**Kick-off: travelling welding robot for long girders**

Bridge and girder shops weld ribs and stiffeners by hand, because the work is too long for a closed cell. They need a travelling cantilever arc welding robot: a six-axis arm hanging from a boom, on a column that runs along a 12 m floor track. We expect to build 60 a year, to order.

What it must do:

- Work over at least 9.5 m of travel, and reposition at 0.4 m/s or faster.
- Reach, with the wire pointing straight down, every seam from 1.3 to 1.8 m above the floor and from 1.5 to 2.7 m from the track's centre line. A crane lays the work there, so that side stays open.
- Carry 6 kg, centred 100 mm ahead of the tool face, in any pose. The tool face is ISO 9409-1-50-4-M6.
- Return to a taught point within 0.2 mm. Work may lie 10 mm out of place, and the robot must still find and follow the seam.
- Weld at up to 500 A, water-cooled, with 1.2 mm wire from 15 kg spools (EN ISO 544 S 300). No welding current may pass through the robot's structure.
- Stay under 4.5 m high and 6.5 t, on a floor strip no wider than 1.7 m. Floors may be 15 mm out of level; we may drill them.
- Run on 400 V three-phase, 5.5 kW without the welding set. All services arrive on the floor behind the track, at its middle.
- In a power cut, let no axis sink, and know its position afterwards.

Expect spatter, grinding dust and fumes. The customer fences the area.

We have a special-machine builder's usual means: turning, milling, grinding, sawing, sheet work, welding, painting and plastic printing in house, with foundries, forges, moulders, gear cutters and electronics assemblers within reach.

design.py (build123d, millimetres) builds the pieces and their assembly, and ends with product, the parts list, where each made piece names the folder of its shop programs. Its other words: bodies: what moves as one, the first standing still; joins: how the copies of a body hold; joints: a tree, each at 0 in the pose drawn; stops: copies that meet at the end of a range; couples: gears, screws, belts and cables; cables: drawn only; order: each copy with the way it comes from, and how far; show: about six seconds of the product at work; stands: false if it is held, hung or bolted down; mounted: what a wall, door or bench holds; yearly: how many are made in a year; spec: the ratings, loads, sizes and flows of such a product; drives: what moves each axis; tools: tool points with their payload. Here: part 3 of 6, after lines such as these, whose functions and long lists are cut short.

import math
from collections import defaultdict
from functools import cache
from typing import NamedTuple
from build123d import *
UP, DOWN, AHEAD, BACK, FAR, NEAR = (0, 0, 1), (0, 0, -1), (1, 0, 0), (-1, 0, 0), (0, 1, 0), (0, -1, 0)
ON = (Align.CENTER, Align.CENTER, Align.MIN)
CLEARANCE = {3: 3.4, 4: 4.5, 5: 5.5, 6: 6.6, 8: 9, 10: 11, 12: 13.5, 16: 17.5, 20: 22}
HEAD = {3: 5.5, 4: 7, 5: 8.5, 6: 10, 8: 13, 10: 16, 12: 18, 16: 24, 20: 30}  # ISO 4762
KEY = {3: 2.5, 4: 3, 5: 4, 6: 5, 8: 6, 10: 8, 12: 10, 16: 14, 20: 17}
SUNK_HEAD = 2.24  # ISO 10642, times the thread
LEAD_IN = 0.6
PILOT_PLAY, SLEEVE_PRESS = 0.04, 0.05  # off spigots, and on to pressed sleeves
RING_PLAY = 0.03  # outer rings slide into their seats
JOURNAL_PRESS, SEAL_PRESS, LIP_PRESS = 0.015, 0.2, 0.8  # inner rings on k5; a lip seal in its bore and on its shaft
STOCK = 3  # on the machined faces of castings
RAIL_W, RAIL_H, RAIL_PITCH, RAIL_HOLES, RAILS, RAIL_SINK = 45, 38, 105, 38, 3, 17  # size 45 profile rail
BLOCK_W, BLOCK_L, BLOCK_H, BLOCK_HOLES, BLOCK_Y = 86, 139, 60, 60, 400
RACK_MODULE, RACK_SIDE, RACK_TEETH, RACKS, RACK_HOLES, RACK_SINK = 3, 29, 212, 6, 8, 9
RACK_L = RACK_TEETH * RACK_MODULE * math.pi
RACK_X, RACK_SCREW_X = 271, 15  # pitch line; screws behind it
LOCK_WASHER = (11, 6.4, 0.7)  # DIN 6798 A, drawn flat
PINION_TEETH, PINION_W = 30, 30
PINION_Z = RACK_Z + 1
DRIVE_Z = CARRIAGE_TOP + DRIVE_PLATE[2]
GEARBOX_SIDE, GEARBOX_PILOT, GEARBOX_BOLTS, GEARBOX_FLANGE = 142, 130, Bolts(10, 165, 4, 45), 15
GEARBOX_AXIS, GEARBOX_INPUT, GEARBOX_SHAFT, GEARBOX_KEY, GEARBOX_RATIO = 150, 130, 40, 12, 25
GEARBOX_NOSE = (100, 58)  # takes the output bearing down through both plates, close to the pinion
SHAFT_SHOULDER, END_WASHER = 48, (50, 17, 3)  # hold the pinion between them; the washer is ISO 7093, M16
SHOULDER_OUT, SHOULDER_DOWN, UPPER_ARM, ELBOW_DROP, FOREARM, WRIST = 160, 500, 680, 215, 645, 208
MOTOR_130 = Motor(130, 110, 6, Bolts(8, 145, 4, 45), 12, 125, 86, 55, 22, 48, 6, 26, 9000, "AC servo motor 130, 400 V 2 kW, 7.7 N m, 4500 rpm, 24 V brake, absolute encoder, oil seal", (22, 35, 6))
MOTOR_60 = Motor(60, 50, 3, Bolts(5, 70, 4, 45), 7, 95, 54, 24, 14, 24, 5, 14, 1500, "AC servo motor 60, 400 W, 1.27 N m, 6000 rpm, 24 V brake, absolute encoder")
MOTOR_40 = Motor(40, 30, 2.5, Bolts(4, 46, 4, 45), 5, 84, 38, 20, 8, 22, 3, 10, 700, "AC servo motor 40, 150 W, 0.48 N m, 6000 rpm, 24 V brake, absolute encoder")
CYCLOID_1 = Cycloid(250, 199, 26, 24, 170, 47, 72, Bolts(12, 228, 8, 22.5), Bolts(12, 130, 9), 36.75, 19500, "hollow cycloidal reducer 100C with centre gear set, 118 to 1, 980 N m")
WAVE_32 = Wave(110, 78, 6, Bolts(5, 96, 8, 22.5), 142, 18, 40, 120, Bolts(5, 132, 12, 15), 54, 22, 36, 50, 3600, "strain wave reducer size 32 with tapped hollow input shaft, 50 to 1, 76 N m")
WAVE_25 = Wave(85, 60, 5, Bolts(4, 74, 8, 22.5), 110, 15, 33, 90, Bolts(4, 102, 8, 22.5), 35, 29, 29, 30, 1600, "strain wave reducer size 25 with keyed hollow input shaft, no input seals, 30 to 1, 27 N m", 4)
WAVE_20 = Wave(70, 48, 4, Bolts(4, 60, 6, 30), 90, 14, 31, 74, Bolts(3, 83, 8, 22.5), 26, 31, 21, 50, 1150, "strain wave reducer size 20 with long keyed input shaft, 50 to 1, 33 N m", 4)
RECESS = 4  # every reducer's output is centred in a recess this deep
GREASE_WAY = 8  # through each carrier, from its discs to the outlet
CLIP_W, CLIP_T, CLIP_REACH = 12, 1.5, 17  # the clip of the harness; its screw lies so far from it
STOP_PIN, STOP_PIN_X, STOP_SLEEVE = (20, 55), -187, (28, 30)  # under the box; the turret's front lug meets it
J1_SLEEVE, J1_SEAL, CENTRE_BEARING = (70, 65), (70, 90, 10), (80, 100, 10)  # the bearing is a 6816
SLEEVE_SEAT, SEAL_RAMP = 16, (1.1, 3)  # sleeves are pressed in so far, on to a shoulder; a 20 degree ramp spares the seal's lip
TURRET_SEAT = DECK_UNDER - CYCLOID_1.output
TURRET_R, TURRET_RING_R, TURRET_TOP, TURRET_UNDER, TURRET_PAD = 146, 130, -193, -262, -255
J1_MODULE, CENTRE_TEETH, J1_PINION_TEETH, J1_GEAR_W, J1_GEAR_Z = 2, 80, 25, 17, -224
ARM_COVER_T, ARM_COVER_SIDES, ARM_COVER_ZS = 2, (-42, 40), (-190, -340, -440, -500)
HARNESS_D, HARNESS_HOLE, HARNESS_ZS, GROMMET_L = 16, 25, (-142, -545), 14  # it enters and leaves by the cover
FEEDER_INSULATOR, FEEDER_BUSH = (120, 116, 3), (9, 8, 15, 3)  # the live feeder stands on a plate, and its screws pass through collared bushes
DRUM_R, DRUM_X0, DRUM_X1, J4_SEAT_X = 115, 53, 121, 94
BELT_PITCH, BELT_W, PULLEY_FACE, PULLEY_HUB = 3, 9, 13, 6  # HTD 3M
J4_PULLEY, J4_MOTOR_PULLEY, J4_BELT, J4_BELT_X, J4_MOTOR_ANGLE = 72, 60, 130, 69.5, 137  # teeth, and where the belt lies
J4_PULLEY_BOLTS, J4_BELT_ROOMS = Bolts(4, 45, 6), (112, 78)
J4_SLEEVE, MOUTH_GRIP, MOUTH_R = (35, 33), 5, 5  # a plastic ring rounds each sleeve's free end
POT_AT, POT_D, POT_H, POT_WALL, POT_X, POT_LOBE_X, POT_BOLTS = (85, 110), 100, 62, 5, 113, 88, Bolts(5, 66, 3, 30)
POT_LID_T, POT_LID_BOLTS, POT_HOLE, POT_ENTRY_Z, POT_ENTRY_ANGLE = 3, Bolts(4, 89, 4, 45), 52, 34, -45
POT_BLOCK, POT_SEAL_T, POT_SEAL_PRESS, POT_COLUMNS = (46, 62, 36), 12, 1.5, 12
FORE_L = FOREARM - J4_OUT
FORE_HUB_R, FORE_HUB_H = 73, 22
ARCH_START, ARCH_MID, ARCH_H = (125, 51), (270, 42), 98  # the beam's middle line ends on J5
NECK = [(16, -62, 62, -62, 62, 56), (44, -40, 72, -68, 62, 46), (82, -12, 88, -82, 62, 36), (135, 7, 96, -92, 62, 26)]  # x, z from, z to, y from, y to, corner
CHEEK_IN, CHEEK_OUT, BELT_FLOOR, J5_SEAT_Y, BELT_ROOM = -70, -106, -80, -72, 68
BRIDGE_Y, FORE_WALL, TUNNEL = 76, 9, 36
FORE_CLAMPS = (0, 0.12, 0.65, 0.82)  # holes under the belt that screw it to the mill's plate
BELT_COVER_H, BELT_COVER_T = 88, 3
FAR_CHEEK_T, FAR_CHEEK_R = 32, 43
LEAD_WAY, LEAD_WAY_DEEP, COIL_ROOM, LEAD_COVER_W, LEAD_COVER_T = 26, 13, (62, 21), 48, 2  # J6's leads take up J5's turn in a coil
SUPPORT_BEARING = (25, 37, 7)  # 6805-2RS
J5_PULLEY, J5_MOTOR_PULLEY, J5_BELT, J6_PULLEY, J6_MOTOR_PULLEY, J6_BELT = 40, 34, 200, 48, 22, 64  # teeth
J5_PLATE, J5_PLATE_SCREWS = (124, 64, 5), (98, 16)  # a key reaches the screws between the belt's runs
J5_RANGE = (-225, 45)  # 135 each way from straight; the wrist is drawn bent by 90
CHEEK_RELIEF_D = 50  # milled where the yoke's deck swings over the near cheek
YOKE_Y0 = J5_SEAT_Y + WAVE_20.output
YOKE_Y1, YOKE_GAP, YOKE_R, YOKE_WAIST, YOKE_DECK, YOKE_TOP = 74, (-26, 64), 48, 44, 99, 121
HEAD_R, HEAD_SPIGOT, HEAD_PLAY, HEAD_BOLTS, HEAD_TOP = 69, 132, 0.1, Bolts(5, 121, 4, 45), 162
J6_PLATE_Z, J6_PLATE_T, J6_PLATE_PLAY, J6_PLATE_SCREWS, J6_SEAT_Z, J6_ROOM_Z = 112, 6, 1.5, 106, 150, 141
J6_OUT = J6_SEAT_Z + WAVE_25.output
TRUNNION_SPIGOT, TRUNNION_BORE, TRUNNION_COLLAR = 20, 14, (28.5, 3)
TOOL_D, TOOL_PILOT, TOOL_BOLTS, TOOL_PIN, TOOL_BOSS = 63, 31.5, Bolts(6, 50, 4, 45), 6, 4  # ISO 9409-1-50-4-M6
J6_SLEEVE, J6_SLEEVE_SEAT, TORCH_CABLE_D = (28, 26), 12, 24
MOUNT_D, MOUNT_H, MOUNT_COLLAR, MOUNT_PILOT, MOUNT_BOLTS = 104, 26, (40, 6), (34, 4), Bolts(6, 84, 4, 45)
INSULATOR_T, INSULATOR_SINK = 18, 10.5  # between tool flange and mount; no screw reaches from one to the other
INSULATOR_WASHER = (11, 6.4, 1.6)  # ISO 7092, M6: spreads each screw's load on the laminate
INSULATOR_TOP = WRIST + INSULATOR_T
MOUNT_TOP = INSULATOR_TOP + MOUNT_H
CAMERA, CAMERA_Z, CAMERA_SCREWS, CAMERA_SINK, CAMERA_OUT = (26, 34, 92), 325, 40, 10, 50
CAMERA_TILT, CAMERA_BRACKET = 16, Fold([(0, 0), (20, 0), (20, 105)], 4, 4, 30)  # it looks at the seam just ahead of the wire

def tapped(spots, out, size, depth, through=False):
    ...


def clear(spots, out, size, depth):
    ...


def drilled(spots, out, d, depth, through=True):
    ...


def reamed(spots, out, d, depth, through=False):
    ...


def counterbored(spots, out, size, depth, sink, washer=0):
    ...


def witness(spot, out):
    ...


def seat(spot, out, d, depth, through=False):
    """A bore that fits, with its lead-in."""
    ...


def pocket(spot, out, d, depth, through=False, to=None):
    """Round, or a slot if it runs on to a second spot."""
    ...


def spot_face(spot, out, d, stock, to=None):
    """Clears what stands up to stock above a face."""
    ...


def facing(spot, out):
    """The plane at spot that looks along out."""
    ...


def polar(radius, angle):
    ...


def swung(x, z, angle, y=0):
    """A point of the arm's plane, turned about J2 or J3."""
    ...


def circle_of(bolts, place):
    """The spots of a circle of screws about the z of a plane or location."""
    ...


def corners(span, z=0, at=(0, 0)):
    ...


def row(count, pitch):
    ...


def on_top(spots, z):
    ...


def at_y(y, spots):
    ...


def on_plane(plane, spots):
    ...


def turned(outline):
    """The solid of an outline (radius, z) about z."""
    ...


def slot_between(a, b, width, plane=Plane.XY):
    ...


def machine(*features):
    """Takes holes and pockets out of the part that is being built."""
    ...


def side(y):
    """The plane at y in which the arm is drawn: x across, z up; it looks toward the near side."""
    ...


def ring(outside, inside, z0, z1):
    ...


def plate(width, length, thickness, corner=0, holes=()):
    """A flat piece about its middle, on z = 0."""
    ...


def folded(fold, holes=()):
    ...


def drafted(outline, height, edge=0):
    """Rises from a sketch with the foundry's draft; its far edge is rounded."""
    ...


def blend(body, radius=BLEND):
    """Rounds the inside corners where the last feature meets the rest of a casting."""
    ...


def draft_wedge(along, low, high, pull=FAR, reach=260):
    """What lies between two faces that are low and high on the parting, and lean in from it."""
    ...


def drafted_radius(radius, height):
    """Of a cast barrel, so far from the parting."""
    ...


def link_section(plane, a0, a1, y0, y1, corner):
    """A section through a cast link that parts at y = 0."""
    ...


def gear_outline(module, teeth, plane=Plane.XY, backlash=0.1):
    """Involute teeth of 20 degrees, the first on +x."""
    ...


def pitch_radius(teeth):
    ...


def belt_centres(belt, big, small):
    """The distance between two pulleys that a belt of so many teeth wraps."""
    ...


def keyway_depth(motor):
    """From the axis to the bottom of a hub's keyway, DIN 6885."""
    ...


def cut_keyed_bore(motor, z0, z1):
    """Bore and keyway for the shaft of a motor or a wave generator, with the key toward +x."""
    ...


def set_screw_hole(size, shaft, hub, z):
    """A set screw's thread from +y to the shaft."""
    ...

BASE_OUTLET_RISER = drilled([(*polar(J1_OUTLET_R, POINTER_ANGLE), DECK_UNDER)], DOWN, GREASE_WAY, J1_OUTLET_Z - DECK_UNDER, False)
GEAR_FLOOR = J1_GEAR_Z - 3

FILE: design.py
POT_LID_BLOCK_HOLES = clear([(0, y, POT_LID_T) for y in row(2, POT_BLOCK[1] - 20)], UP, 4, POT_LID_T)


def make_pot_lid():
    with BuildPart() as lid:
        Cylinder(POT_D / 2 - 1, POT_LID_T, align=ON)
        machine(clear(circle_of(POT_LID_BOLTS, Pos(0, 0, POT_LID_T)), UP, 4, POT_LID_T), POT_LID_BLOCK_HOLES)
    return lid.part


# ================================================================ forearm
ARCH = Edge.make_three_point_arc(ARCH_START, ARCH_MID, (FORE_L, 0))
J5_CENTRES, J6_CENTRES = belt_centres(J5_BELT, J5_PULLEY, J5_MOTOR_PULLEY), belt_centres(J6_BELT, J6_PULLEY, J6_MOTOR_PULLEY)


def on_arch(share, across=0):
    """A point (x, z) at a share of the beam's middle line, or so far above it."""
    way = ARCH % share
    return tuple(ARCH @ share + Vector(-way.Y, way.X) * across)[:2]


J5_MOTOR_SHARE = 1 - 2 * ARCH.radius * math.asin(J5_CENTRES / (2 * ARCH.radius)) / ARCH.length
J5_MOTOR_AT = on_arch(J5_MOTOR_SHARE)
J5_MOTOR_WAY = Vector((ARCH % J5_MOTOR_SHARE).X, 0, (ARCH % J5_MOTOR_SHARE).Y)
J5_PLATE_PLANE = Plane(at_y(BELT_FLOOR, [J5_MOTOR_AT])[0], x_dir=J5_MOTOR_WAY, z_dir=NEAR)
J5_REDUCER = facing((FORE_L, J5_SEAT_Y, 0), FAR)
BELT_COVER_SPOTS = [on_arch(share, way * (BELT_ROOM / 2 + 5)) for share in (0.04, 0.5, 0.93) for way in (-1, 1)]
CHEEK_SPOTS = [on_arch(share, way * (ARCH_H / 2 - 11)) for share in (0, 0.2) for way in (-1, 1)] + [(J5_MOTOR_AT[0] + x, J5_MOTOR_AT[1] + z) for x, z in ((44, 26), (40, -34))]
CHEEK_DOWELS = [on_arch(0.1, ARCH_H / 2 - 10), on_arch(0.29, 10 - ARCH_H / 2)]
BRIDGE_SHARE = J5_MOTOR_SHARE + 0.035
FORE_PILOT = seat((0, 0, 0), BACK, WAVE_32.output_pilot, RECESS + 1)
FORE_HUB_HOLES = tapped(circle_of(WAVE_32.output_bolts, facing((0, 0, 0), AHEAD)), BACK, 5, 14)
FORE_SLEEVE_SEAT = seat((FORE_PILOT.depth, 0, 0), BACK, J4_SLEEVE[0], SLEEVE_SEAT)
FORE_BORE = pocket((FORE_PILOT.depth, 0, 0), BACK, J4_SLEEVE[1], 20, True)
FORE_J5_FACE = spot_face(J5_REDUCER.origin, FAR, WAVE_20.body + 6, CHEEK_IN - J5_SEAT_Y)
FORE_RELIEF = spot_face(J5_REDUCER.origin + swung(0, YOKE_DECK, J5_RANGE[1]), FAR, CHEEK_RELIEF_D, CHEEK_IN - J5_SEAT_Y)
FORE_J5_SEAT = seat(J5_REDUCER.origin, FAR, WAVE_20.pilot, J5_SEAT_Y - BELT_FLOOR + 2, True)
FORE_J5_HOLES = clear(circle_of(WAVE_20.fixed_bolts, J5_REDUCER), FAR, 4, J5_SEAT_Y - BELT_FLOOR + 2)
FORE_J5_WELL = pocket((FORE_L, CHEEK_OUT, 0), NEAR, BELT_ROOM + 2, BELT_FLOOR - CHEEK_OUT)
J5_PLATE_ENDS = on_plane(J5_PLATE_PLANE, [(x, 0, 0) for x in row(2, J5_PLATE[0] - J5_PLATE[1] + 6)])
FORE_PLATE_FACE = spot_face(J5_PLATE_ENDS[0], NEAR, J5_PLATE[1] + 1, STOCK, J5_PLATE_ENDS[1])
FORE_PLATE_HOLES = tapped(on_plane(J5_PLATE_PLANE, corners(J5_PLATE_SCREWS)), NEAR, 5, 12)
FORE_CLAMP_HOLES = drilled(at_y(BELT_FLOOR - 2, map(on_arch, FORE_CLAMPS)), NEAR, 6.6, CHEEK_IN - BELT_FLOOR + 2)
FORE_COVER_HOLES = tapped(at_y(CHEEK_OUT, BELT_COVER_SPOTS), NEAR, 4, 10)
FORE_CHEEK_HOLES = tapped(at_y(BRIDGE_Y, CHEEK_SPOTS), FAR, 6, 14)
FORE_DOWEL_HOLES = reamed(at_y(BRIDGE_Y, CHEEK_DOWELS), FAR, 5, 8)
FORE_MARKS = [witness((FORE_HUB_H / 3, 0, -FORE_HUB_R), DOWN), witness((FORE_L + drafted_radius(ARCH_H / 2, 5), CHEEK_IN - 5, 0), AHEAD)]


def arch_slot(plane, height, until=1.0):
    with BuildSketch(plane) as slot:
        SlotArc(Edge.make_three_point_arc(on_arch(0), on_arch(until / 2), on_arch(until)), height)
    return slot.sketch


@cache
def forearm_outside():
    """Hub, neck, arched bridge and near cheek; the mould parts at y = 0."""
    with BuildPart() as body:
        with Locations(facing((-2 * STOCK, 0, 0), AHEAD)):
            Cylinder(FORE_HUB_R, FORE_HUB_H + 2 * STOCK + 1, align=ON)
        fillet(body.faces().sort_by(Axis.X)[-1].edges(), 6)
        add(draft_wedge(AHEAD, -STOCK - 1, FORE_HUB_H), mode=Mode.INTERSECT)
        loft([link_section(Plane((x, 0, 0), x_dir=UP, z_dir=BACK), *rest) for x, *rest in NECK])
        blend(body)
        add(drafted(arch_slot(side(0), ARCH_H + 4, BRIDGE_SHARE), -BRIDGE_Y - STOCK))
        add(drafted(arch_slot(side(0), ARCH_H + 4, BRIDGE_SHARE), -CHEEK_IN + 4))
        add(drafted(arch_slot(side(CHEEK_IN), ARCH_H), CHEEK_IN - CHEEK_OUT + STOCK, 4))
        add(drafted(arch_slot(side(CHEEK_OUT - STOCK), BELT_ROOM), CHEEK_OUT - STOCK - BELT_FLOOR + 2, 3), mode=Mode.SUBTRACT)  # belt room
    return body.part


@cache
def forearm_cores():
    """The motor room with its window to the belt, and the tunnel of the torch cable"""
    with BuildPart() as room:
        extrude(arch_slot(side(BRIDGE_Y + STOCK), ARCH_H - 2 * FORE_WALL, J5_MOTOR_SHARE), BRIDGE_Y + STOCK - CHEEK_IN)
        with BuildSketch(side(BRIDGE_Y + STOCK)):  # posts for the far cheek's screws and dowels
            with Locations(*CHEEK_SPOTS, *CHEEK_DOWELS):
                Circle(8)
        extrude(amount=200, mode=Mode.SUBTRACT)
        with BuildSketch(J5_PLATE_PLANE.offset(-15)):
            RectangleRounded(MOTOR_60.frame + 20, MOTOR_60.frame + 4, 6)
        extrude(amount=17)
    with BuildPart() as tunnel:
        with BuildSketch(side(0)):
            Polygon((FORE_HUB_H + 2, TUNNEL / 2 + 14), (ARCH_START[0] - 20, TUNNEL / 2 + 14), (ARCH_START[0] - 20, 12), (ARCH_START[0] + 10, -4), (ARCH_START[0] + 10, -90), (FORE_HUB_H + 2, -90), align=None)
        extrude(amount=TUNNEL / 2, both=True)
        fillet(tunnel.edges().filter_by(Axis.Y), 8)
    return room.part, tunnel.part


def make_forearm():
    with BuildPart() as forearm:
        add(forearm_outside())
        add(forearm_cores(), mode=Mode.SUBTRACT)
        split(bisect_by=Plane.YZ, keep=Keep.TOP)
        split(bisect_by=side(BRIDGE_Y), keep=Keep.TOP)
        split(bisect_by=side(CHEEK_OUT), keep=Keep.BOTTOM)
        machine(FORE_PILOT, FORE_HUB_HOLES, FORE_SLEEVE_SEAT, FORE_BORE, FORE_J5_FACE, FORE_RELIEF, FORE_J5_SEAT, FORE_J5_HOLES, FORE_J5_WELL)
        machine(FORE_PLATE_FACE, FORE_PLATE_HOLES, FORE_CLAMP_HOLES, FORE_COVER_HOLES, FORE_CHEEK_HOLES, FORE_DOWEL_HOLES, *FORE_MARKS)
    return forearm.part


BELT_COVER_HOLES = clear([(x, z, BELT_COVER_T) for x, z in BELT_COVER_SPOTS], UP, 4, BELT_COVER_T)


def make_belt_cover():
    with BuildPart() as cover:
        extrude(arch_slot(Plane.XY, BELT_COVER_H), BELT_COVER_T)
        machine(BELT_COVER_HOLES)
    return cover.part


J5_PLATE_MOTOR_HOLES = tapped(circle_of(MOTOR_60.bolts, Pos(0, 0, J5_PLATE[2])), UP, 5, J5_PLATE[2], True)


def make_j5_motor_plate():
    """Slides in its slots to tighten the belt"""
    with BuildPart() as slide:
        with BuildSketch():
            SlotOverall(*J5_PLATE[:2])
            Circle(MOTOR_60.pilot / 2 + 0.15, mode=Mode.SUBTRACT)
            with GridLocations(*J5_PLATE_SCREWS, 2, 2):
                SlotCenterToCenter(4, CLEARANCE[5], mode=Mode.SUBTRACT)
        extrude(amount=J5_PLATE[2])
        machine(J5_PLATE_MOTOR_HOLES)
    return slide.part


FAR_Y = BRIDGE_Y + FAR_CHEEK_T
LEAD_WAY_START = (J5_MOTOR_AT[0] - 12, J5_MOTOR_AT[1])
LEAD_LINE = Vector(FORE_L, 0) - LEAD_WAY_START
LEAD_COVER_SPOTS = [tuple(Vector(LEAD_WAY_START) + LEAD_LINE * share + Vector(-LEAD_LINE.Y, LEAD_LINE.X).normalized() * way * (LEAD_WAY / 2 + 5.5))[:2] for share in (0.05, 0.7) for way in (-1, 1)]

LEAD_COVER_SPOTS += [tuple(Vector(FORE_L, 0) + polar(COIL_ROOM[0] / 2 + 5.5, angle))[:2] for angle in (-50, 50)]
FAR_BEARING_SEAT = seat((FORE_L, BRIDGE_Y, 0), NEAR, SUPPORT_BEARING[1] + RING_PLAY, SUPPORT_BEARING[2] + 1)  # the ring floats, and the dowels enter before it
FAR_BORES = [pocket((FORE_L, BRIDGE_Y, 0), NEAR, LEAD_WAY + 6, FAR_CHEEK_T, True), pocket(at_y(BRIDGE_Y, [LEAD_WAY_START])[0], NEAR, LEAD_WAY, FAR_CHEEK_T, True)]
FAR_DOWEL_HOLES = reamed(at_y(BRIDGE_Y, CHEEK_DOWELS), NEAR, 5, 13)
FAR_COIL_ROOM = pocket((FORE_L, FAR_Y, 0), FAR, *COIL_ROOM)
FAR_LEAD_WAY = pocket(at_y(FAR_Y, [LEAD_WAY_START])[0], FAR, LEAD_WAY, LEAD_WAY_DEEP, to=(FORE_L, FAR_Y, 0))
FAR_SCREW_HOLES = counterbored(at_y(FAR_Y, CHEEK_SPOTS), FAR, 6, FAR_CHEEK_T, 8)
FAR_COVER_HOLES = tapped(at_y(FAR_Y, LEAD_COVER_SPOTS), FAR, 4, 9)


@cache
def far_cheek_outside():
    """Follows the bridge, and tapers to the support bearing."""
    start, end = Vector(on_arch(BRIDGE_SHARE)), Vector(FORE_L, 0)
    lean = math.degrees(math.acos((ARCH_H / 2 - FAR_CHEEK_R) / (end - start).length))
    ways = [(end - start).normalized().rotate(Axis.Z, way * lean) for way in (1, -1)]
    with BuildPart() as body:
        with BuildSketch(side(BRIDGE_Y - STOCK), mode=Mode.PRIVATE) as outline:
            add(arch_slot(Plane.XY, ARCH_H, BRIDGE_SHARE))
            Polygon(start + ways[1] * (ARCH_H / 2 - 0.5), end + ways[1] * (FAR_CHEEK_R - 0.5), end + ways[0] * (FAR_CHEEK_R - 0.5), start + ways[0] * (ARCH_H / 2 - 0.5), align=None)
            with Locations(end):
                Circle(FAR_CHEEK_R)
        add(drafted(outline.sketch, -FAR_CHEEK_T - 2 * STOCK))
    return body.part


def make_far_cheek():
    with BuildPart() as cheek:
        add(far_cheek_outside())
        split(bisect_by=side(BRIDGE_Y), keep=Keep.BOTTOM)
        split(bisect_by=side(FAR_Y), keep=Keep.TOP)
        machine(FAR_BEARING_SEAT, *FAR_BORES, FAR_DOWEL_HOLES, FAR_COIL_ROOM, FAR_LEAD_WAY, FAR_SCREW_HOLES, FAR_COVER_HOLES)
    return cheek.part


def make_lead_cover():
    """Over the J6 leads and their coil in the far cheek"""
    with BuildPart() as cover:
        with BuildSketch():
            add(slot_between(LEAD_WAY_START, (FORE_L, 0), LEAD_COVER_W))
            with Locations((FORE_L, 0)):
                Circle(FAR_CHEEK_R - 1)
        extrude(amount=LEAD_COVER_T)
        machine(clear([(x, z, LEAD_COVER_T) for x, z in LEAD_COVER_SPOTS], UP, 4, LEAD_COVER_T))
    return cover.part


# ================================================================ wrist
YOKE_FACE = spot_face((0, YOKE_Y0, 0), NEAR, 2 * YOKE_R + 4, 2 * STOCK)
YOKE_PILOT = seat((0, YOKE_Y0, 0), NEAR, WAVE_20.output_pilot, RECESS + 1)
YOKE_J5_HOLES = tapped(circle_of(WAVE_20.output_bolts, facing((0, YOKE_Y0, 0), FAR)), NEAR, 3, 8)
YOKE_TRUNNION_SEAT = seat((0, YOKE_Y1, 0), FAR, TRUNNION_SPIGOT, YOKE_Y1 - YOKE_GAP[1] + 1, True)
YOKE_HEAD_SEAT = seat((0, 0, YOKE_TOP), UP, HEAD_SPIGOT, YOKE_TOP - J6_PLATE_Z)
YOKE_HEAD_HOLES = tapped(circle_of(HEAD_BOLTS, Pos(0, 0, J6_PLATE_Z)), UP, 5, 13)
J6_PLATE_SPOTS = [(x, 0) for x in row(2, J6_PLATE_SCREWS)]
YOKE_RELIEFS = [pocket((*at, J6_PLATE_Z), UP, 14, 5) for at in J6_PLATE_SPOTS]  # for the heads of the motor plate's screws
YOKE_MARK = witness((YOKE_R, YOKE_Y0 + 6, 0), AHEAD)


@cache
def yoke_outside():
    """Two cheeks under a round deck; the mould parts at x = 0."""
    with BuildPart() as body:
        with BuildSketch(side(YOKE_Y1 + 5)) as cheek:
            Circle(YOKE_R)
            with Locations((0, (YOKE_DECK + 5) / 2)):
                Rectangle(2 * YOKE_WAIST, YOKE_DECK + 5)
            fillet([v for v in cheek.vertices() if 0 < v.Y < YOKE_R], 30)
        extrude(amount=YOKE_Y1 - YOKE_Y0 + 15)
        add(draft_wedge(FAR, YOKE_Y0 - STOCK - 1, YOKE_Y1 + 2.5, AHEAD), mode=Mode.INTERSECT)
        add(turned([(0, YOKE_DECK - 30), (YOKE_WAIST - 4, YOKE_DECK - 30), (HEAD_R, YOKE_DECK - 2), (HEAD_R, YOKE_TOP + 10), (0, YOKE_TOP + 10)]))
        blend(body)
        add(draft_wedge(UP, -100, YOKE_TOP + STOCK + 1, AHEAD), mode=Mode.INTERSECT)
    return body.part


@cache
def yoke_core():
    """The gap for the torch cable, and the window in the deck for the J6 motor."""
    middle, gap = sum(YOKE_GAP) / 2, YOKE_GAP[1] - YOKE_GAP[0]
    with BuildPart() as core:
        with BuildSketch(Plane.YZ, mode=Mode.PRIVATE) as opening:
            with Locations((middle, YOKE_DECK - 7)):
                RectangleRounded(gap, YOKE_DECK + YOKE_R + 15, 10, align=(Align.CENTER, Align.MAX))
        add([drafted(opening.sketch, way * (HEAD_R + 20)) for way in (1, -1)])
        with BuildSketch(Plane.XY.offset(YOKE_DECK - 30)):
            add(link_section(Plane.XY, -gap / 2, gap / 2, -27, 27, 8).rotate(Axis.Z, 90).translate((0, middle, 0)))
        extrude(amount=80)
        add(draft_wedge(UP, -200, YOKE_TOP + 25, AHEAD), mode=Mode.INTERSECT)
    return core.part


def make_wrist_yoke():
    with BuildPart() as yoke:
        add(yoke_outside())
        add(yoke_core(), mode=Mode.SUBTRACT)
        split(bisect_by=Plane.XY.offset(YOKE_TOP), keep=Keep.BOTTOM)
        split(bisect_by=side(YOKE_Y1), keep=Keep.TOP)
        machine(YOKE_FACE, YOKE_PILOT, YOKE_J5_HOLES, YOKE_TRUNNION_SEAT, YOKE_HEAD_SEAT, YOKE_HEAD_HOLES, *YOKE_RELIEFS, YOKE_MARK)
    return yoke.part


TRUNNION_IN, TRUNNION_OUT = YOKE_Y1 - YOKE_GAP[1] - 1, TRUNNION_COLLAR[1] + SUPPORT_BEARING[2]
TRUNNION_PRESS = 0.04
TRUNNION_ENDS = [[(d / 2 - LEAD_IN, end), (d / 2, end - math.copysign(LEAD_IN, end)), (d / 2, root), (TRUNNION_COLLAR[0] / 2, root)]
                 for d, end, root in ((TRUNNION_SPIGOT + TRUNNION_PRESS, -TRUNNION_IN, 0), (SUPPORT_BEARING[0] + JOURNAL_PRESS, TRUNNION_OUT, TRUNNION_COLLAR[1]))]


def make_trunnion():
    """Pressed into the yoke; it carries the support bearing, and the J6 lead runs through it"""
    with BuildPart() as trunnion:
        add(turned([(TRUNNION_BORE / 2, -TRUNNION_IN), *TRUNNION_ENDS[0], *TRUNNION_ENDS[1][::-1], (TRUNNION_BORE / 2, TRUNNION_OUT)]))
    return trunnion.part


J6_PLATE_MOTOR_HOLES = tapped(circle_of(MOTOR_40.bolts, Pos(0, J6_CENTRES, J6_PLATE_T)), UP, 4, J6_PLATE_T, True)


def make_j6_motor_plate():
    """Slides with its motor to tighten the belt, on two screws of its own; the head's screws then clamp it on the yoke"""
    with BuildPart() as disc:
        with BuildSketch():
            Circle(HEAD_SPIGOT / 2 - J6_PLATE_PLAY)
            Circle(J6_SLEEVE[0] / 2 + 2 * J6_PLATE_PLAY, mode=Mode.SUBTRACT)
            with Locations((0, J6_CENTRES)):
                Circle(MOTOR_40.pilot / 2 + 0.15, mode=Mode.SUBTRACT)
            with PolarLocations(HEAD_BOLTS.circle / 2 + 4, HEAD_BOLTS.count, HEAD_BOLTS.start):
                SlotCenterToCenter(8, CLEARANCE[5] + 2 * J6_PLATE_PLAY, mode=Mode.SUBTRACT)
            with Locations(*J6_PLATE_SPOTS):
                SlotCenterToCenter(2 * J6_PLATE_PLAY, CLEARANCE[4], rotation=90, mode=Mode.SUBTRACT)
        extrude(amount=J6_PLATE_T)
        machine(J6_PLATE_MOTOR_HOLES)
    return disc.part


HEAD_UNDER, HEAD_WELL, HEAD_ROOM, HEAD_SINK = J6_PLATE_Z + J6_PLATE_T, WAVE_25.body + 3, WAVE_25.fixed_bolts.circle + 10, 6
HEAD_OUTLINE = [(HEAD_R - 2, HEAD_TOP), (HEAD_R, HEAD_TOP - 2), (HEAD_R, YOKE_TOP + 0.3)]
HEAD_SPIGOT_R = (HEAD_SPIGOT - HEAD_PLAY) / 2
HEAD_SPIGOT_OUTLINE = [(HEAD_SPIGOT_R - LEAD_IN, HEAD_UNDER), (HEAD_SPIGOT_R, HEAD_UNDER + LEAD_IN), (HEAD_SPIGOT_R, YOKE_TOP + 0.3), (HEAD_R, YOKE_TOP + 0.3)]
HEAD_INSIDE = [(HEAD_WELL / 2, HEAD_TOP), (HEAD_WELL / 2, J6_SEAT_Z), (WAVE_25.pilot / 2 + LEAD_IN, J6_SEAT_Z), (WAVE_25.pilot / 2, J6_SEAT_Z - LEAD_IN), (WAVE_25.pilot / 2, J6_ROOM_Z)]
HEAD_PULLEY_ROOM = pocket((0, J6_CENTRES, HEAD_UNDER), DOWN, 32, J6_ROOM_Z - HEAD_UNDER - 4)
HEAD_J6_HOLES = clear(circle_of(WAVE_25.fixed_bolts, Pos(0, 0, J6_ROOM_Z)), DOWN, 4, J6_SEAT_Z - J6_ROOM_Z)
HEAD_HOLES = counterbored(circle_of(HEAD_BOLTS, Pos(0, 0, HEAD_TOP)), UP, 5, HEAD_TOP - HEAD_UNDER, HEAD_SINK)
HEAD_PLATE_HOLES = tapped(on_top(J6_PLATE_SPOTS, HEAD_UNDER), DOWN, 4, 10)
HEAD_MARK = witness((HEAD_R, 0, HEAD_TOP - 6), AHEAD)


def make_wrist_head():
    """Holds the J6 reducer above its wall, and the belt under it."""
    with BuildPart() as head:
        add(turned([(HEAD_ROOM / 2, J6_ROOM_Z), (HEAD_ROOM / 2, HEAD_UNDER), *HEAD_SPIGOT_OUTLINE[:-1], *HEAD_OUTLINE[::-1], *HEAD_INSIDE]))
        machine(HEAD_PULLEY_ROOM, HEAD_J6_HOLES, HEAD_HOLES, HEAD_PLATE_HOLES, HEAD_MARK)
    return head.part


TOOL_R, TOOL_FLOOR = WAVE_25.outside / 2 + 1, J6_OUT + RECESS + 1
TOOL_OUTLINE = [(TOOL_D / 2 - LEAD_IN, WRIST), (TOOL_D / 2, WRIST - LEAD_IN), (TOOL_D / 2, WRIST - TOOL_BOSS), (TOOL_R - 2, WRIST - TOOL_BOSS), (TOOL_R, WRIST - TOOL_BOSS - 2), (TOOL_R, J6_OUT)]
TOOL_TOP_BORE = [(TOOL_PILOT / 2 + LEAD_IN, WRIST), (TOOL_PILOT / 2, WRIST - LEAD_IN), (TOOL_PILOT / 2, WRIST - 6), (J6_SLEEVE[1] / 2, WRIST - 6)]
TOOL_UNDER_BORE = [(WAVE_25.output_pilot / 2 + LEAD_IN, J6_OUT), (WAVE_25.output_pilot / 2, J6_OUT + LEAD_IN), (WAVE_25.output_pilot / 2, TOOL_FLOOR), (J6_SLEEVE[0] / 2 + LEAD_IN, TOOL_FLOOR),
                   (J6_SLEEVE[0] / 2, TOOL_FLOOR + LEAD_IN), (J6_SLEEVE[0] / 2, TOOL_FLOOR + J6_SLEEVE_SEAT), (J6_SLEEVE[1] / 2, TOOL_FLOOR + J6_SLEEVE_SEAT)]
TOOL_HOLES = tapped(circle_of(TOOL_BOLTS, Pos(0, 0, WRIST)), UP, 6, WRIST - TOOL_FLOOR, True)
TOOL_PIN_HOLE = reamed([(TOOL_BOLTS.circle / 2, 0, WRIST)], UP, TOOL_PIN, 6)
TOOL_J6_HOLES = tapped(circle_of(WAVE_25.output_bolts, Pos(0, 0, J6_OUT)), DOWN, WAVE_25.output_bolts.size, 12)
TOOL_MARK = witness((TOOL_R, 0, J6_OUT + 5), AHEAD)


def make_tool_flange():
    with BuildPart() as flange:
        add(turned([*TOOL_OUTLINE, *TOOL_UNDER_BORE, *TOOL_TOP_BORE[::-1]]))
        machine(TOOL_HOLES, TOOL_PIN_HOLE, TOOL_J6_HOLES, TOOL_MARK)
    return flange.part


INSULATOR_SPIGOT_R = TOOL_PILOT / 2 - PILOT_PLAY
INSULATOR_OUTLINE = [(INSULATOR_SPIGOT_R - LEAD_IN, WRIST - 5), (INSULATOR_SPIGOT_R, WRIST - 5 + LEAD_IN), (INSULATOR_SPIGOT_R, WRIST), (MOUNT_D / 2 - 1, WRIST), (MOUNT_D / 2, WRIST + 1), (MOUNT_D / 2, INSULATOR_TOP)]
INSULATOR_BORE = [(MOUNT_PILOT[0] / 2 + LEAD_IN, INSULATOR_TOP), (MOUNT_PILOT[0] / 2, INSULATOR_TOP - LEAD_IN), (MOUNT_PILOT[0] / 2, INSULATOR_TOP - MOUNT_PILOT[1]),
                  (J6_SLEEVE[1] / 2, INSULATOR_TOP - MOUNT_PILOT[1]), (J6_SLEEVE[1] / 2, WRIST - 5)]
INSULATOR_TOOL_HOLES = counterbored(on_top(TOOL_HOLES.spots, INSULATOR_TOP), UP, 6, INSULATOR_T, INSULATOR_SINK, INSULATOR_WASHER[0])
INSULATOR_PIN_HOLE = reamed(TOOL_PIN_HOLE.spots, DOWN, TOOL_PIN, 7)
INSULATOR_MOUNT_HOLES = tapped(circle_of(MOUNT_BOLTS, Pos(0, 0, INSULATOR_TOP)), UP, MOUNT_BOLTS.size, 12.5)


def make_insulating_flange():
    """Keeps the welding current out of the wrist."""
    with BuildPart() as flange:
        add(turned([*INSULATOR_OUTLINE, *INSULATOR_BORE]))
        machine(INSULATOR_TOOL_HOLES, INSULATOR_PIN_HOLE, INSULATOR_MOUNT_HOLES)
    return flange.part


CAMERA_FOOT_HOLES = clear([(6, y, CAMERA_BRACKET.thickness) for y in row(2, 16)], UP, 4, CAMERA_BRACKET.thickness)
CAMERA_X = CAMERA_BRACKET.corners[1][0] - CAMERA_BRACKET.thickness
CAMERA_SEAT = Pos(CAMERA_X, 0, CAMERA_Z - MOUNT_TOP) * Rot(CAMERA_TILT, 0, 0)
CAMERA_HOLES = tapped(on_plane(Plane(CAMERA_SEAT), [(0, 0, z) for z in row(2, CAMERA_SCREWS)]), BACK, 4, CAMERA_BRACKET.thickness, True)


def make_camera_bracket():
    return folded(CAMERA_BRACKET, [CAMERA_FOOT_HOLES, CAMERA_HOLES])


# ================================================================ bought parts
def make_screw(standard, size, length):
    """Its origin is where the head bears; a countersunk one's is its top face."""
    radius, tip = size / 2, min(0.12 * size, 0.6)
    shank = [(0, -length), (radius - tip, -length), (radius, tip - length)]
    top = {"ISO4762": size, "ISO7380": 0.55 * size, "ISO4017": 0.63 * size}.get(standard, 0)
    head = {"ISO4762": [(radius, 0), (HEAD[size] / 2, 0), (HEAD[size] / 2, 0.9 * top), (0.45 * HEAD[size], top)],
            "ISO7380": [(radius, 0), (0.9 * size, 0), (0.9 * size, 0.15 * top), (0.75 * size, 0.55 * top), (0.4 * size, top)],
            "ISO10642": [(radius, radius - SUNK_HEAD * radius), (SUNK_HEAD * radius, 0)]}.get(standard, [(radius, 0)])
    with BuildPart() as screw:
        add(turned([*shank, *head, (0, head[-1][1])]))
        if standard == "ISO4017":
            with BuildSketch():
                RegularPolygon(HEAD[size] / 2, 6, major_radius=False)
            extrude(amount=top)
        else:
            with BuildSketch(Plane.XY.offset(top)):
                RegularPolygon(KEY[size] * (0.5 if standard == "ISO4762" else 0.32), 6, major_radius=False)
            extrude(amount=-0.35 * size, mode=Mode.SUBTRACT)
    return screw.part


def make_nut(size, height):
    with BuildPart() as nut:
        with BuildSketch():
            RegularPolygon(HEAD[size] / 2, 6, major_radius=False)
            Circle(size / 2, mode=Mode.SUBTRACT)
        extrude(amount=height)
    return nut.part


def make_dowel(d, length):
    return turned([(0, 0), (d / 2 - LEAD_IN, 0), (d / 2, LEAD_IN), (d / 2, length - LEAD_IN), (d / 2 - LEAD_IN, length), (0, length)])


def make_rail():
    half, length = RAIL_W / 2, RAIL_HOLES * RAIL_PITCH
    flank = [(half, 0), (half, 10), (half - 6, 16), (half - 6, 25), (half, 29), (half, RAIL_H - 3), (half - 3, RAIL_H)]
    with BuildPart() as rail:
        with BuildSketch(Plane.XZ):
            Polygon(*flank, *[(-x, z) for x, z in flank[::-1]], align=None)
        extrude(amount=length / 2, both=True)
        machine(counterbored([(0, y, RAIL_H) for y in row(RAIL_HOLES, RAIL_PITCH)], UP, 12, RAIL_H, RAIL_SINK))
    return rail.part


BLOCK_THREADS = tapped(corners((BLOCK_HOLES, BLOCK_HOLES), BLOCK_H), UP, 12, 17)


def make_guide_block():
    """A steel body between two end caps with wipers."""
    half = RAIL_W / 2 + 0.05
    flank = [(half, 0), (half, 10.05), (half - 6, 16.05), (half - 6, 24.95), (half, 28.95), (half, RAIL_H + 0.05)]
    with BuildPart() as block:
        with Locations((0, 0, 9.5)):
            Box(BLOCK_W, BLOCK_L - 42, BLOCK_H - 9.5, align=ON)
            Box(BLOCK_W - 2, BLOCK_L, BLOCK_H - 11, align=ON)
        with BuildSketch(Plane.XZ):
            Polygon(*flank, *[(-x, z) for x, z in flank[::-1]], align=None)
        extrude(amount=BLOCK_L, both=True, mode=Mode.SUBTRACT)
        machine(BLOCK_THREADS)
    return block.part


def make_rack():
    """Pitch line on x = 0, teeth toward -x, half a gap at each end."""
    pitch, slope, tip, root = RACK_MODULE * math.pi, math.tan(math.radians(20)), -RACK_MODULE, 1.25 * RACK_MODULE
    teeth = [(x, y + way * (pitch / 4 - 0.05 + x * slope)) for y in row(RACK_TEETH, pitch) for x, way in ((root, -1), (tip, -1), (tip, 1), (root, 1))]
    outline = [(root, -RACK_L / 2), *teeth, (root, RACK_L / 2), (RACK_SIDE + tip, RACK_L / 2), (RACK_SIDE + tip, -RACK_L / 2)]
    with BuildPart() as rack:
        extrude(Face(Wire.make_polygon(outline)), RACK_SIDE, dir=UP)
        machine(counterbored([(RACK_SCREW_X, y, RACK_SIDE) for y in row(RACK_HOLES, RACK_L / RACK_HOLES)], UP, 8, RACK_SIDE, RACK_SINK))
    return rack.part


def make_track_pinion():
    with BuildPart() as pinion:
        extrude(gear_outline(RACK_MODULE, PINION_TEETH), PINION_W)
        Cylinder(GEARBOX_SHAFT / 2 - 0.01, PINION_W, align=ON, mode=Mode.SUBTRACT)
        Box(GEARBOX_SHAFT / 2 + 3.3, GEARBOX_KEY, PINION_W, align=(Align.MIN, Align.CENTER, Align.MIN), mode=Mode.SUBTRACT)
    return pinion.part


GEARBOX_MOTOR = facing((-GEARBOX_INPUT, 0, GEARBOX_AXIS), AHEAD)
GEARBOX_THREADS = tapped(circle_of(MOTOR_130.bolts, GEARBOX_MOTOR), BACK, 8, 16, True)
COUPLING_D, BEVEL_D = 44, 70


def make_gearbox_case():
    """Right-angle planetary gearbox; it seats on z = 0, and the motor lies toward -x."""
    lip, pilot, nose, end = MOTOR_130.pilot_h + 2.95, (GEARBOX_PILOT - PILOT_PLAY) / 2, GEARBOX_NOSE[0] / 2, -GEARBOX_NOSE[1]
    with BuildPart() as case:
        add(plate(GEARBOX_SIDE, GEARBOX_SIDE, GEARBOX_FLANGE, 10, [clear(circle_of(GEARBOX_BOLTS, Pos(0, 0, GEARBOX_FLANGE)), UP, GEARBOX_BOLTS.size, GEARBOX_FLANGE)]))
        add(turned([(0, end), (nose - 3, end), (nose, end + 3), (nose, -10), (pilot, -10), (pilot, 0), (67, 0), (67, 90), (60, 97), (60, GEARBOX_AXIS + 48), (55, GEARBOX_AXIS + 53), (0, GEARBOX_AXIS + 53)]))
        with Locations(GEARBOX_MOTOR):
            Cylinder(42, GEARBOX_INPUT, align=ON)
            add(plate(MOTOR_130.frame, MOTOR_130.frame, 16, 10))
            add(turned([(0, 0), (15, 0), (15, lip), (COUPLING_D / 2 + 0.05, lip), (COUPLING_D / 2 + 0.05, GEARBOX_INPUT), (0, GEARBOX_INPUT)]), mode=Mode.SUBTRACT)
        add(turned([(0, end), (SHAFT_SHOULDER / 2 + 0.05, end), (SHAFT_SHOULDER / 2 + 0.05, 15), (BEVEL_D / 2 + 0.05, 15), (BEVEL_D / 2 + 0.05, GEARBOX_AXIS + 25), (0, GEARBOX_AXIS + 25)]), mode=Mode.SUBTRACT)
        machine(seat(GEARBOX_MOTOR.origin, BACK, MOTOR_130.pilot, MOTOR_130.pilot_h + 1), GEARBOX_THREADS)
    return case.part


SHAFT_END = PINION_Z + 0.5 - DRIVE_Z  # short of the pinion's face, so that the washer clamps it
SHAFT_END_THREAD = tapped([(0, 0, SHAFT_END)], DOWN, 16, 36)


def make_gearbox_output():
    end, step, radius, collar = SHAFT_END, PINION_Z + PINION_W - DRIVE_Z, GEARBOX_SHAFT / 2, SHAFT_SHOULDER / 2
    with BuildPart() as shaft:
        add(turned([(0, end), (radius - LEAD_IN, end), (radius, end + LEAD_IN), (radius, step), (collar, step), (collar, 15.05), (BEVEL_D / 2, 15.05), (BEVEL_D / 2, GEARBOX_AXIS + 24.95), (0, GEARBOX_AXIS + 24.95)]))
        with Locations((0, 0, end + 2)):  # key, DIN 6885
            Box(radius + 3, GEARBOX_KEY, PINION_W - 4, align=(Align.MIN, Align.CENTER, Align.MIN))
        machine(SHAFT_END_THREAD)
    return shaft.part


def make_end_washer():
    return ring(*END_WASHER[:2], 0, END_WASHER[2])


def make_gearbox_input():
    with BuildPart() as hub:
        with Locations((0, 0, MOTOR_130.pilot_h + 3)):
            Cylinder(COUPLING_D / 2, GEARBOX_INPUT - BEVEL_D / 2 - MOTOR_130.pilot_h - 3.5, align=ON)
        cut_keyed_bore(MOTOR_130, 0, MOTOR_130.shaft_h + 1)
    return hub.part


def motor_inside(motor):
    """The bore of the housing, and where stator, brake and end wall begin and end."""
    return 0.8 * motor.frame, -motor.flange - 2, -0.6 * motor.body, -0.66 * motor.body, -0.86 * motor.body, -0.89 * motor.body


def motor_sockets(motor):
    """The mouths of the power and the encoder socket, toward +y."""
    return [(0, motor.frame / 2 + 0.5 * motor.socket, 0.75 * motor.socket - motor.body), (0, motor.cap / 2 + 0.5 * motor.socket, -motor.body - motor.cap_h / 2)]


def make_motor_housing(motor):
    bore, front, *_, rear = motor_inside(motor)
    pilot, flat = (motor.pilot - PILOT_PLAY) / 2, motor.bolts.circle - HEAD[motor.bolts.size] - 2
    with BuildPart() as housing:
        with BuildSketch():
            Rectangle(motor.frame, motor.frame)
            Circle(motor.bolts.circle / 2 + 1.2 * motor.bolts.size, mode=Mode.INTERSECT)
        extrude(amount=-motor.flange)
        with BuildSketch():
            Rectangle(motor.frame, motor.frame)
            Rectangle(flat, flat, rotation=45, mode=Mode.INTERSECT)
        extrude(amount=-motor.body)
        add(turned([(0, 0), (pilot, 0), (pilot, motor.pilot_h - LEAD_IN), (pilot - LEAD_IN, motor.pilot_h), (0, motor.pilot_h)]))
        with Locations(facing(motor_sockets(motor)[0], NEAR)):
            Cylinder(motor.socket / 2, 0.5 * motor.socket + 1, align=ON)
        shaft, race = motor.shaft / 2 + 0.3, motor.shaft + 1
        mouth = motor.seal[1] / 2 if motor.seal else shaft
        add(turned([(0, motor.pilot_h), (mouth, motor.pilot_h), (mouth, 0), (race, 0), (race, front), (bore / 2, front), (bore / 2, rear), (race, rear), (race, 1 - motor.body), (shaft, 1 - motor.body), (shaft, -motor.body), (0, -motor.body)]), mode=Mode.SUBTRACT)
        machine(clear(circle_of(motor.bolts, Pos()), UP, motor.bolts.size, motor.flange))
    return housing.part


def make_motor_stator(motor):
    bore, front, end, *_ = motor_inside(motor)
    return ring(bore, 0.58 * bore, end, front - 2)


def make_motor_rotor(motor):
    bore, front, end, _, _, rear = motor_inside(motor)
    shaft, magnets, tail = motor.shaft / 2, 0.29 * bore - 0.5, -motor.body - motor.cap_h / 2
    with BuildPart() as rotor:
        add(turned([(0, motor.shaft_h), (shaft - LEAD_IN, motor.shaft_h), (shaft, motor.shaft_h - LEAD_IN), (shaft, front - 0.05), (shaft + 1.5, front - 0.05), (shaft + 1.5, front - 4), (magnets, front - 4), (magnets, end + 2),
                    (shaft + 1.5, end + 2), (shaft + 1.5, rear + 0.05), (shaft, rear + 0.05), (shaft, tail), (0, tail)]))
        with Locations((0, 0, motor.pilot_h + 3)):  # key, DIN 6885
            Box(keyway_depth(motor) - 0.3, motor.key - 0.02, motor.shaft_h - motor.pilot_h - 5, align=(Align.MIN, Align.CENTER, Align.MIN))
    return rotor.part


def make_motor_bearings(motor):
    _, front, *_, rear = motor_inside(motor)
    with BuildPart() as bearings:
        add([ring(2 * motor.shaft + 2, motor.shaft + 0.06, *ends) for ends in ((front, 0), (1 - motor.body, rear))])
    return bearings.part


def make_motor_brake(motor):
    bore, _, _, start, end, _ = motor_inside(motor)
    return ring(bore, motor.shaft + 3.6, end, start)


def make_motor_encoder(motor):
    return ring(0.7 * motor.cap, motor.shaft + 0.6, -motor.body - 0.6 * motor.cap_h, -motor.body)


def make_motor_cap(motor):
    radius, end = motor.cap / 2, -motor.body - motor.cap_h
    with BuildPart() as cap:
        add(turned([(0, end), (0.9 * radius, end), (radius, end + 0.1 * radius), (radius, -motor.body), (radius - 2, -motor.body), (radius - 2, end + 5), (0, end + 2)]))
        with Locations(facing(motor_sockets(motor)[1], NEAR)):
            Cylinder(0.4 * motor.socket, 0.5 * motor.socket + 1, align=ON)
        if motor.frame > MOTOR_60.frame:
            lobes = [(*polar(1.02 * radius, angle), end + 0.2 * motor.cap_h) for angle in range(45, 360, 90)]
            with Locations(*lobes):  # round its four screws
                Cylinder(0.15 * radius, 0.8 * motor.cap_h, align=ON)
            machine(*[pocket(lobe, DOWN, 0.16 * radius, 2) for lobe in lobes])
    return cap.part


MOTOR_PLUG, MOTOR_PLUG_DROP, MOTOR_PLUG_GRIP = (32, 66, 40), 10, 10


def make_motor_plug():
    """The angled hood on J1's power socket, whose mouth lies on z = 0."""
    with BuildPart() as hood:
        with Locations((0, MOTOR_PLUG_DROP, -MOTOR_PLUG_GRIP)):
            add(plate(*MOTOR_PLUG, 5))
        machine(pocket((0, 0, -MOTOR_PLUG_GRIP), DOWN, MOTOR_130.socket, MOTOR_PLUG_GRIP))
    return hood.part


def cycloid_radii(reducer):
    """The bore of the case, the seat of the main bearings on the carrier, and the pin ring."""
    return reducer.carrier / 2 + 4, reducer.carrier / 2 - 6, reducer.carrier / 2 - 1


def cycloid_threads(reducer):
    return tapped(circle_of(reducer.output_bolts, Pos(0, 0, reducer.output)), UP, reducer.output_bolts.size, 2 * reducer.output_bolts.size)


def make_cycloid_case(reducer):
    bore, _, pins = cycloid_radii(reducer)
    spigot, top, low = (reducer.spigot - PILOT_PLAY) / 2, reducer.output - RECESS - 2, -reducer.spigot_h
    with BuildPart() as case:
        add(turned([(bore, low), (spigot - LEAD_IN, low), (spigot, low + LEAD_IN), (spigot, 0), (reducer.outside / 2, 0), (reducer.outside / 2, reducer.flange), (spigot, reducer.flange), (spigot, top), (bore, top), (bore, 10), (pins, 10), (pins, -10), (bore, -10)]))
        machine(clear(circle_of(reducer.case_bolts, Pos(0, 0, reducer.flange)), UP, reducer.case_bolts.size, reducer.flange))
    return case.part


def make_cycloid_carrier(reducer):
    """Output flange, hold flange and the cycloid discs between them; their lobes and cranks stay undrawn."""
    _, race, pins = cycloid_radii(reducer)
    outside, low, bore = (reducer.carrier - PILOT_PLAY) / 2, -reducer.spigot_h, reducer.bore / 2
    mouth = [(bore, low + 18), (CENTRE_HUB / 2 + 0.05, low + 18), (CENTRE_HUB / 2 + 0.05, low)] if reducer is CYCLOID_1 else [(bore, low)]
    end = [(bore, reducer.output)] if reducer is CYCLOID_1 else [(GREASE_WAY / 2, reducer.output), (GREASE_WAY / 2, reducer.output - 8), (bore, reducer.output - 8)]
    with BuildPart() as carrier:
        add(turned([*mouth, (race, low), (race, -9.9), (pins - 0.3, -9.9), (pins - 0.3, 9.9), (race, 9.9), (race, 22.05), (outside, 22.05), (outside, reducer.output - LEAD_IN), (outside - LEAD_IN, reducer.output), *end]))
        machine(cycloid_threads(reducer))
        if reducer is CYCLOID_1:
            machine(drilled(on_top(BASE_OUTLET_RISER.spots, reducer.output), UP, GREASE_WAY, reducer.output, False))
    return carrier.part


def make_cycloid_bearings(reducer):
    """The angular contact pair."""
    bore, race, _ = cycloid_radii(reducer)
    with BuildPart() as bearings:
        add([ring(2 * bore, 2 * race + 0.06, *ends) for ends in ((10, 22), (-21, -10))])
    return bearings.part


def make_cycloid_seal(reducer):
    top = reducer.output - RECESS - 2
    return ring(2 * cycloid_radii(reducer)[0], reducer.carrier, top - 8, top)


def input_gear_screw(motor, reducer):
    return set_screw_hole(5, motor.shaft, reducer.bore - 2, motor.pilot_h + 9)


def make_input_gear(motor, reducer):
    """The sleeve on the motor's shaft that ends in the reducer's sun gear."""
    with BuildPart() as gear:
        with Locations((0, 0, motor.pilot_h + 3)):
            Cylinder(reducer.bore / 2 - 1, motor.shaft_h - motor.pilot_h + 3, align=ON)
        extrude(gear_outline(1.5, 18, Plane.XY.offset(motor.shaft_h + 6)), 18)
        cut_keyed_bore(motor, 0, motor.shaft_h + 1)
        machine(input_gear_screw(motor, reducer))
    return gear.part


CENTRE_HUB, J1_PINION_HUB = 92, 38
J1_PINION_SCREW = set_screw_hole(5, MOTOR_130.shaft, J1_PINION_HUB, 20)


def make_centre_gear():
    top = TURRET_SEAT - CYCLOID_1.spigot_h + 17.95 - J1_GEAR_Z
    journal, shoulder_z = (CENTRE_BEARING[0] + JOURNAL_PRESS) / 2, GEAR_FLOOR - J1_GEAR_Z
    end = shoulder_z - CENTRE_BEARING[2]
    with BuildPart() as gear:
        extrude(gear_outline(J1_MODULE, CENTRE_TEETH), J1_GEAR_W)
        Cylinder(CENTRE_HUB / 2, top, align=ON)
        add(turned([(0, 0), (journal + 3, 0), (journal + 3, shoulder_z), (journal, shoulder_z), (journal, end + LEAD_IN), (journal - LEAD_IN, end), (0, end)]))
        Cylinder(CYCLOID_1.bore / 2, 2 * top, mode=Mode.SUBTRACT)
    return gear.part


def make_j1_pinion():
    teeth_from = J1_GEAR_Z - TURRET_PAD
    with BuildPart() as pinion:
        extrude(gear_outline(J1_MODULE, J1_PINION_TEETH, Plane.XY.offset(teeth_from)), J1_GEAR_W)
        add(ring(J1_PINION_HUB, 1, MOTOR_130.pilot_h + 3, teeth_from))
        cut_keyed_bore(MOTOR_130, 0, MOTOR_130.shaft_h)
        machine(J1_PINION_SCREW)
    return pinion.part


def wave_threads(wave):
    return tapped(circle_of(wave.fixed_bolts, Pos()), DOWN, wave.fixed_bolts.size, 2 * wave.fixed_bolts.size)


def make_wave_spline(wave):
    """The circular spline, with the inner ring of the crossed roller bearing."""
    pilot, shaft, body, step = (wave.pilot - PILOT_PLAY) / 2, wave.shaft / 2 + 0.05, wave.body / 2, wave.output - wave.flange
    cam = (wave.shaft + wave.body) / 4
    with BuildPart() as spline:
        add(turned([(shaft, -wave.pilot_h), (pilot - LEAD_IN, -wave.pilot_h), (pilot, LEAD_IN - wave.pilot_h), (pilot, 0), (body, 0), (body, step - 0.3), (body - 4, step - 0.3), (body - 4, wave.output - 4), (cam + 1.05, wave.output - 4), (cam + 1.05, 4), (shaft, 4)]))
        machine(wave_threads(wave))
    return spline.part


def make_wave_bearing(wave):
    return ring(wave.body + 4, wave.body - 8, wave.output - wave.flange + 2, wave.output - 4)


def make_wave_output(wave):
    """The flexspline with its flange, and the outer ring of the bearing."""
    pilot, shaft, step, race = (wave.output_pilot - PILOT_PLAY) / 2, wave.shaft / 2 + 0.05, wave.output - wave.flange, wave.body / 2 + 2.03
    cam, top = (wave.shaft + wave.body) / 4, wave.output + RECESS
    with BuildPart() as output:
        add(turned([(shaft, top), (shaft, wave.output - 3), (cam + 0.05, wave.output - 3), (cam + 0.05, 4.5), (cam + 1, 4.5), (cam + 1, wave.output - 3.95), (race, wave.output - 3.95), (race, step + 1.95), (race - 4, step + 1.95), (race - 4, step),
                    (wave.outside / 2, step), (wave.outside / 2, wave.output), (pilot, wave.output), (pilot, top - LEAD_IN), (pilot - LEAD_IN, top)]))
        machine(clear(circle_of(wave.output_bolts, Pos(0, 0, wave.output)), UP, wave.output_bolts.size, wave.flange))
    return output.part


J4_INPUT_THREADS = tapped(circle_of(J4_PULLEY_BOLTS, Pos(0, 0, -WAVE_32.shaft_h)), DOWN, 4, 9)


def make_wave_generator(wave):
    shaft, bore, cam, top = wave.shaft / 2 - 0.01, wave.bore / 2, (wave.shaft + wave.body) / 4, wave.output + RECESS - 0.5
    with BuildPart() as generator:
        add(turned([(bore, -wave.shaft_h), (shaft - LEAD_IN, -wave.shaft_h), (shaft, LEAD_IN - wave.shaft_h), (shaft, 4.05), (cam, 4.05), (cam, 14), (shaft, 14), (shaft, top), (bore, top)]))
        if wave.key:
            with Locations((bore + 1, 0, 1 - wave.shaft_h)):
                Box(keyway_depth(wave) - 0.3 - bore - 1, wave.key - 0.02, PULLEY_FACE + PULLEY_HUB - 3, align=(Align.MIN, Align.CENTER, Align.MIN))
        else:
            machine(J4_INPUT_THREADS)
    return generator.part


def pulley_screw(bore):
    return set_screw_hole(3, bore, bore + 10, PULLEY_HUB / 2)


def pulley_ring(teeth, z, both_flanges):
    """HTD 3M teeth over a flange on z; a groove looks along +x."""
    tips = pitch_radius(teeth) - 0.38
    with BuildPart() as pulley:
        with BuildSketch(Plane.XY.offset(z + 1)):
            Circle(tips)
            with PolarLocations(tips - 0.3, teeth):
                Circle(1, mode=Mode.SUBTRACT)
        extrude(amount=PULLEY_FACE - 1)
        with Locations(*[(0, 0, z), (0, 0, z + PULLEY_FACE - 1)][:1 + both_flanges]):
            Cylinder(tips + 2, 1, align=ON)
    return pulley.part


def make_pulley(teeth, shaft, both_flanges=False):
    """Keyed to the shaft of a motor or a wave generator; its hub stands on z = 0. In a closed room a belt runs between single flanges, one on each pulley."""
    with BuildPart() as pulley:
        add(pulley_ring(teeth, PULLEY_HUB, both_flanges))
        Cylinder(shaft.shaft / 2 + 5, PULLEY_HUB, align=ON)
        cut_keyed_bore(shaft, 0, PULLEY_HUB + PULLEY_FACE)
        machine(pulley_screw(shaft.shaft))
    return pulley.part


J4_PULLEY_SEAT = J4_BELT_X + PULLEY_FACE / 2 - (J4_SEAT_X - WAVE_32.shaft_h)
J4_PULLEY_RECESS = pocket((0, 0, PULLEY_FACE), UP, WAVE_32.shaft, 4.5)  # takes the screws' heads
J4_PULLEY_HOLES = clear(circle_of(J4_PULLEY_BOLTS, Pos(0, 0, PULLEY_FACE)), UP, 4, PULLEY_FACE)


def make_j4_pulley():
    """Centred on the wave generator and screwed to it; its flange lies on z = 0."""
    with BuildPart() as pulley:
        add(pulley_ring(J4_PULLEY, 0, False))
        machine(seat((0, 0, 0), DOWN, WAVE_32.shaft, J4_PULLEY_SEAT), pocket((0, 0, 0), DOWN, WAVE_32.bore + 0.5, PULLEY_FACE), J4_PULLEY_RECESS, J4_PULLEY_HOLES)
    return pulley.part

def make_belt(teeth, big, small):
    """HTD 3M, from the reducer's pulley at the origin to the motor's on +x; its teeth are drawn on the free runs."""
    centres, radii = belt_centres(teeth, big, small), (pitch_radius(big), pitch_radius(small))
    lean = math.degrees(math.acos((radii[0] - radii[1]) / centres))

    def loop(out):
        ends = [[Vector(x, 0) + polar(radius + out, way * lean) for x, radius in zip((0, centres), radii)] for way in (1, -1)]
        return ends, Face(Wire([Edge.make_line(*ends[0]), Edge.make_three_point_arc(ends[0][1], (centres + radii[1] + out, 0), ends[1][1]),
                                Edge.make_line(*ends[1][::-1]), Edge.make_three_point_arc(ends[1][0], (-radii[0] - out, 0), ends[0][0])]))

    runs, inside = loop(-0.38)
    with BuildPart() as belt:
        with BuildSketch():
            add(loop(0.9)[1])
            add(inside, mode=Mode.SUBTRACT)
            with Locations(*[(a + b) / 2 + (b - a).normalized() * s for a, b in runs for s in row(int((b - a).length / BELT_PITCH) - 5, BELT_PITCH)]):
                Circle(0.85)
        extrude(amount=BELT_W / 2, both=True)
    return belt.part


def make_shaft_seal(size):
    """Its rim and its lip are drawn free; the open side looks up."""
    bore, rim, lip, width = size[0] / 2, (size[1] + SEAL_PRESS) / 2, (size[0] - LIP_PRESS) / 2, size[2]
    return turned([(bore + 0.5, 0), (rim, 0), (rim, width), (rim - 1.5, width), (rim - 1.5, 2), (bore + 2, 2), (bore + 2, width - 1), (bore + 0.5, width - 1), (lip, width - 2), (bore + 0.5, 2)])


def make_bush(size):
    """Its flange seats on z = 0."""
    bore, outside, length, flange, rim = size
    radius, end = outside / 2 + JOURNAL_PRESS, rim - length
    return turned([(bore / 2, end), (radius - 0.4, end), (radius, end + 0.8), (radius, 0), (flange / 2, 0), (flange / 2, rim), (bore / 2 + 0.3, rim), (bore / 2, rim - 0.3)])


def make_cover_grommet():
    """Its groove takes the cover, whose inner face lies on z = 0."""
    bore, groove, rim, top = HARNESS_D / 2, HARNESS_HOLE / 2 + SEAL_PRESS, HARNESS_HOLE / 2 + 2, ARM_COVER_T
    return turned([(bore, -3), (groove, -3), (rim, 0), (groove, 0), (groove, top), (rim + 1, top), (rim + 1, top + 3), (bore, top + 3)])


def make_harness_grommet():
    return ring(HARNESS_HOLE + 2 * SEAL_PRESS, HARNESS_D, -GROMMET_L, 0)


def make_harness_clip():
    """Its screw stands on the origin, and the harness runs along y."""
    outside = HARNESS_D / 2 + CLIP_T
    with BuildPart() as clip:
        with BuildSketch(Plane.XZ):
            with Locations((-6, 0)):
                Rectangle(CLIP_REACH + 6, CLIP_T, align=(Align.MIN, Align.MIN))
            with Locations((CLIP_REACH, outside + 0.1)):
                Circle(outside)
                Circle(HARNESS_D / 2, mode=Mode.SUBTRACT)
        extrude(amount=CLIP_W / 2, both=True)
        machine(clear([(0, 0, CLIP_T)], UP, 5, CLIP_T))
    return clip.part


def make_stud_buffer(size):
    radius, height, stud = size[0] / 2, size[1], size[2]
    return turned([(0, -1.25 * stud), (stud / 2, -1.25 * stud), (stud / 2, 0), (radius, 0), (radius, height - 2), (radius - 2, height), (0, height)])


def make_stop_sleeve():
    """Its bore is drawn free."""
    return ring(STOP_SLEEVE[0], STOP_PIN[0] - 2 * SEAL_PRESS, 0, STOP_SLEEVE[1])


def make_feeder_bush():
    """Its collar seats on z = 0."""
    outside, length, collar, rim = FEEDER_BUSH
    return turned([(3.1, rim - length), (outside / 2, rim - length), (outside / 2, 0), (collar / 2, 0), (collar / 2, rim), (3.1, rim)])


def make_lock_washer():
    return ring(*LOCK_WASHER[:2], 0, LOCK_WASHER[2])


def make_insulator_washer():
    return ring(*INSULATOR_WASHER[:2], 0, INSULATOR_WASHER[2])
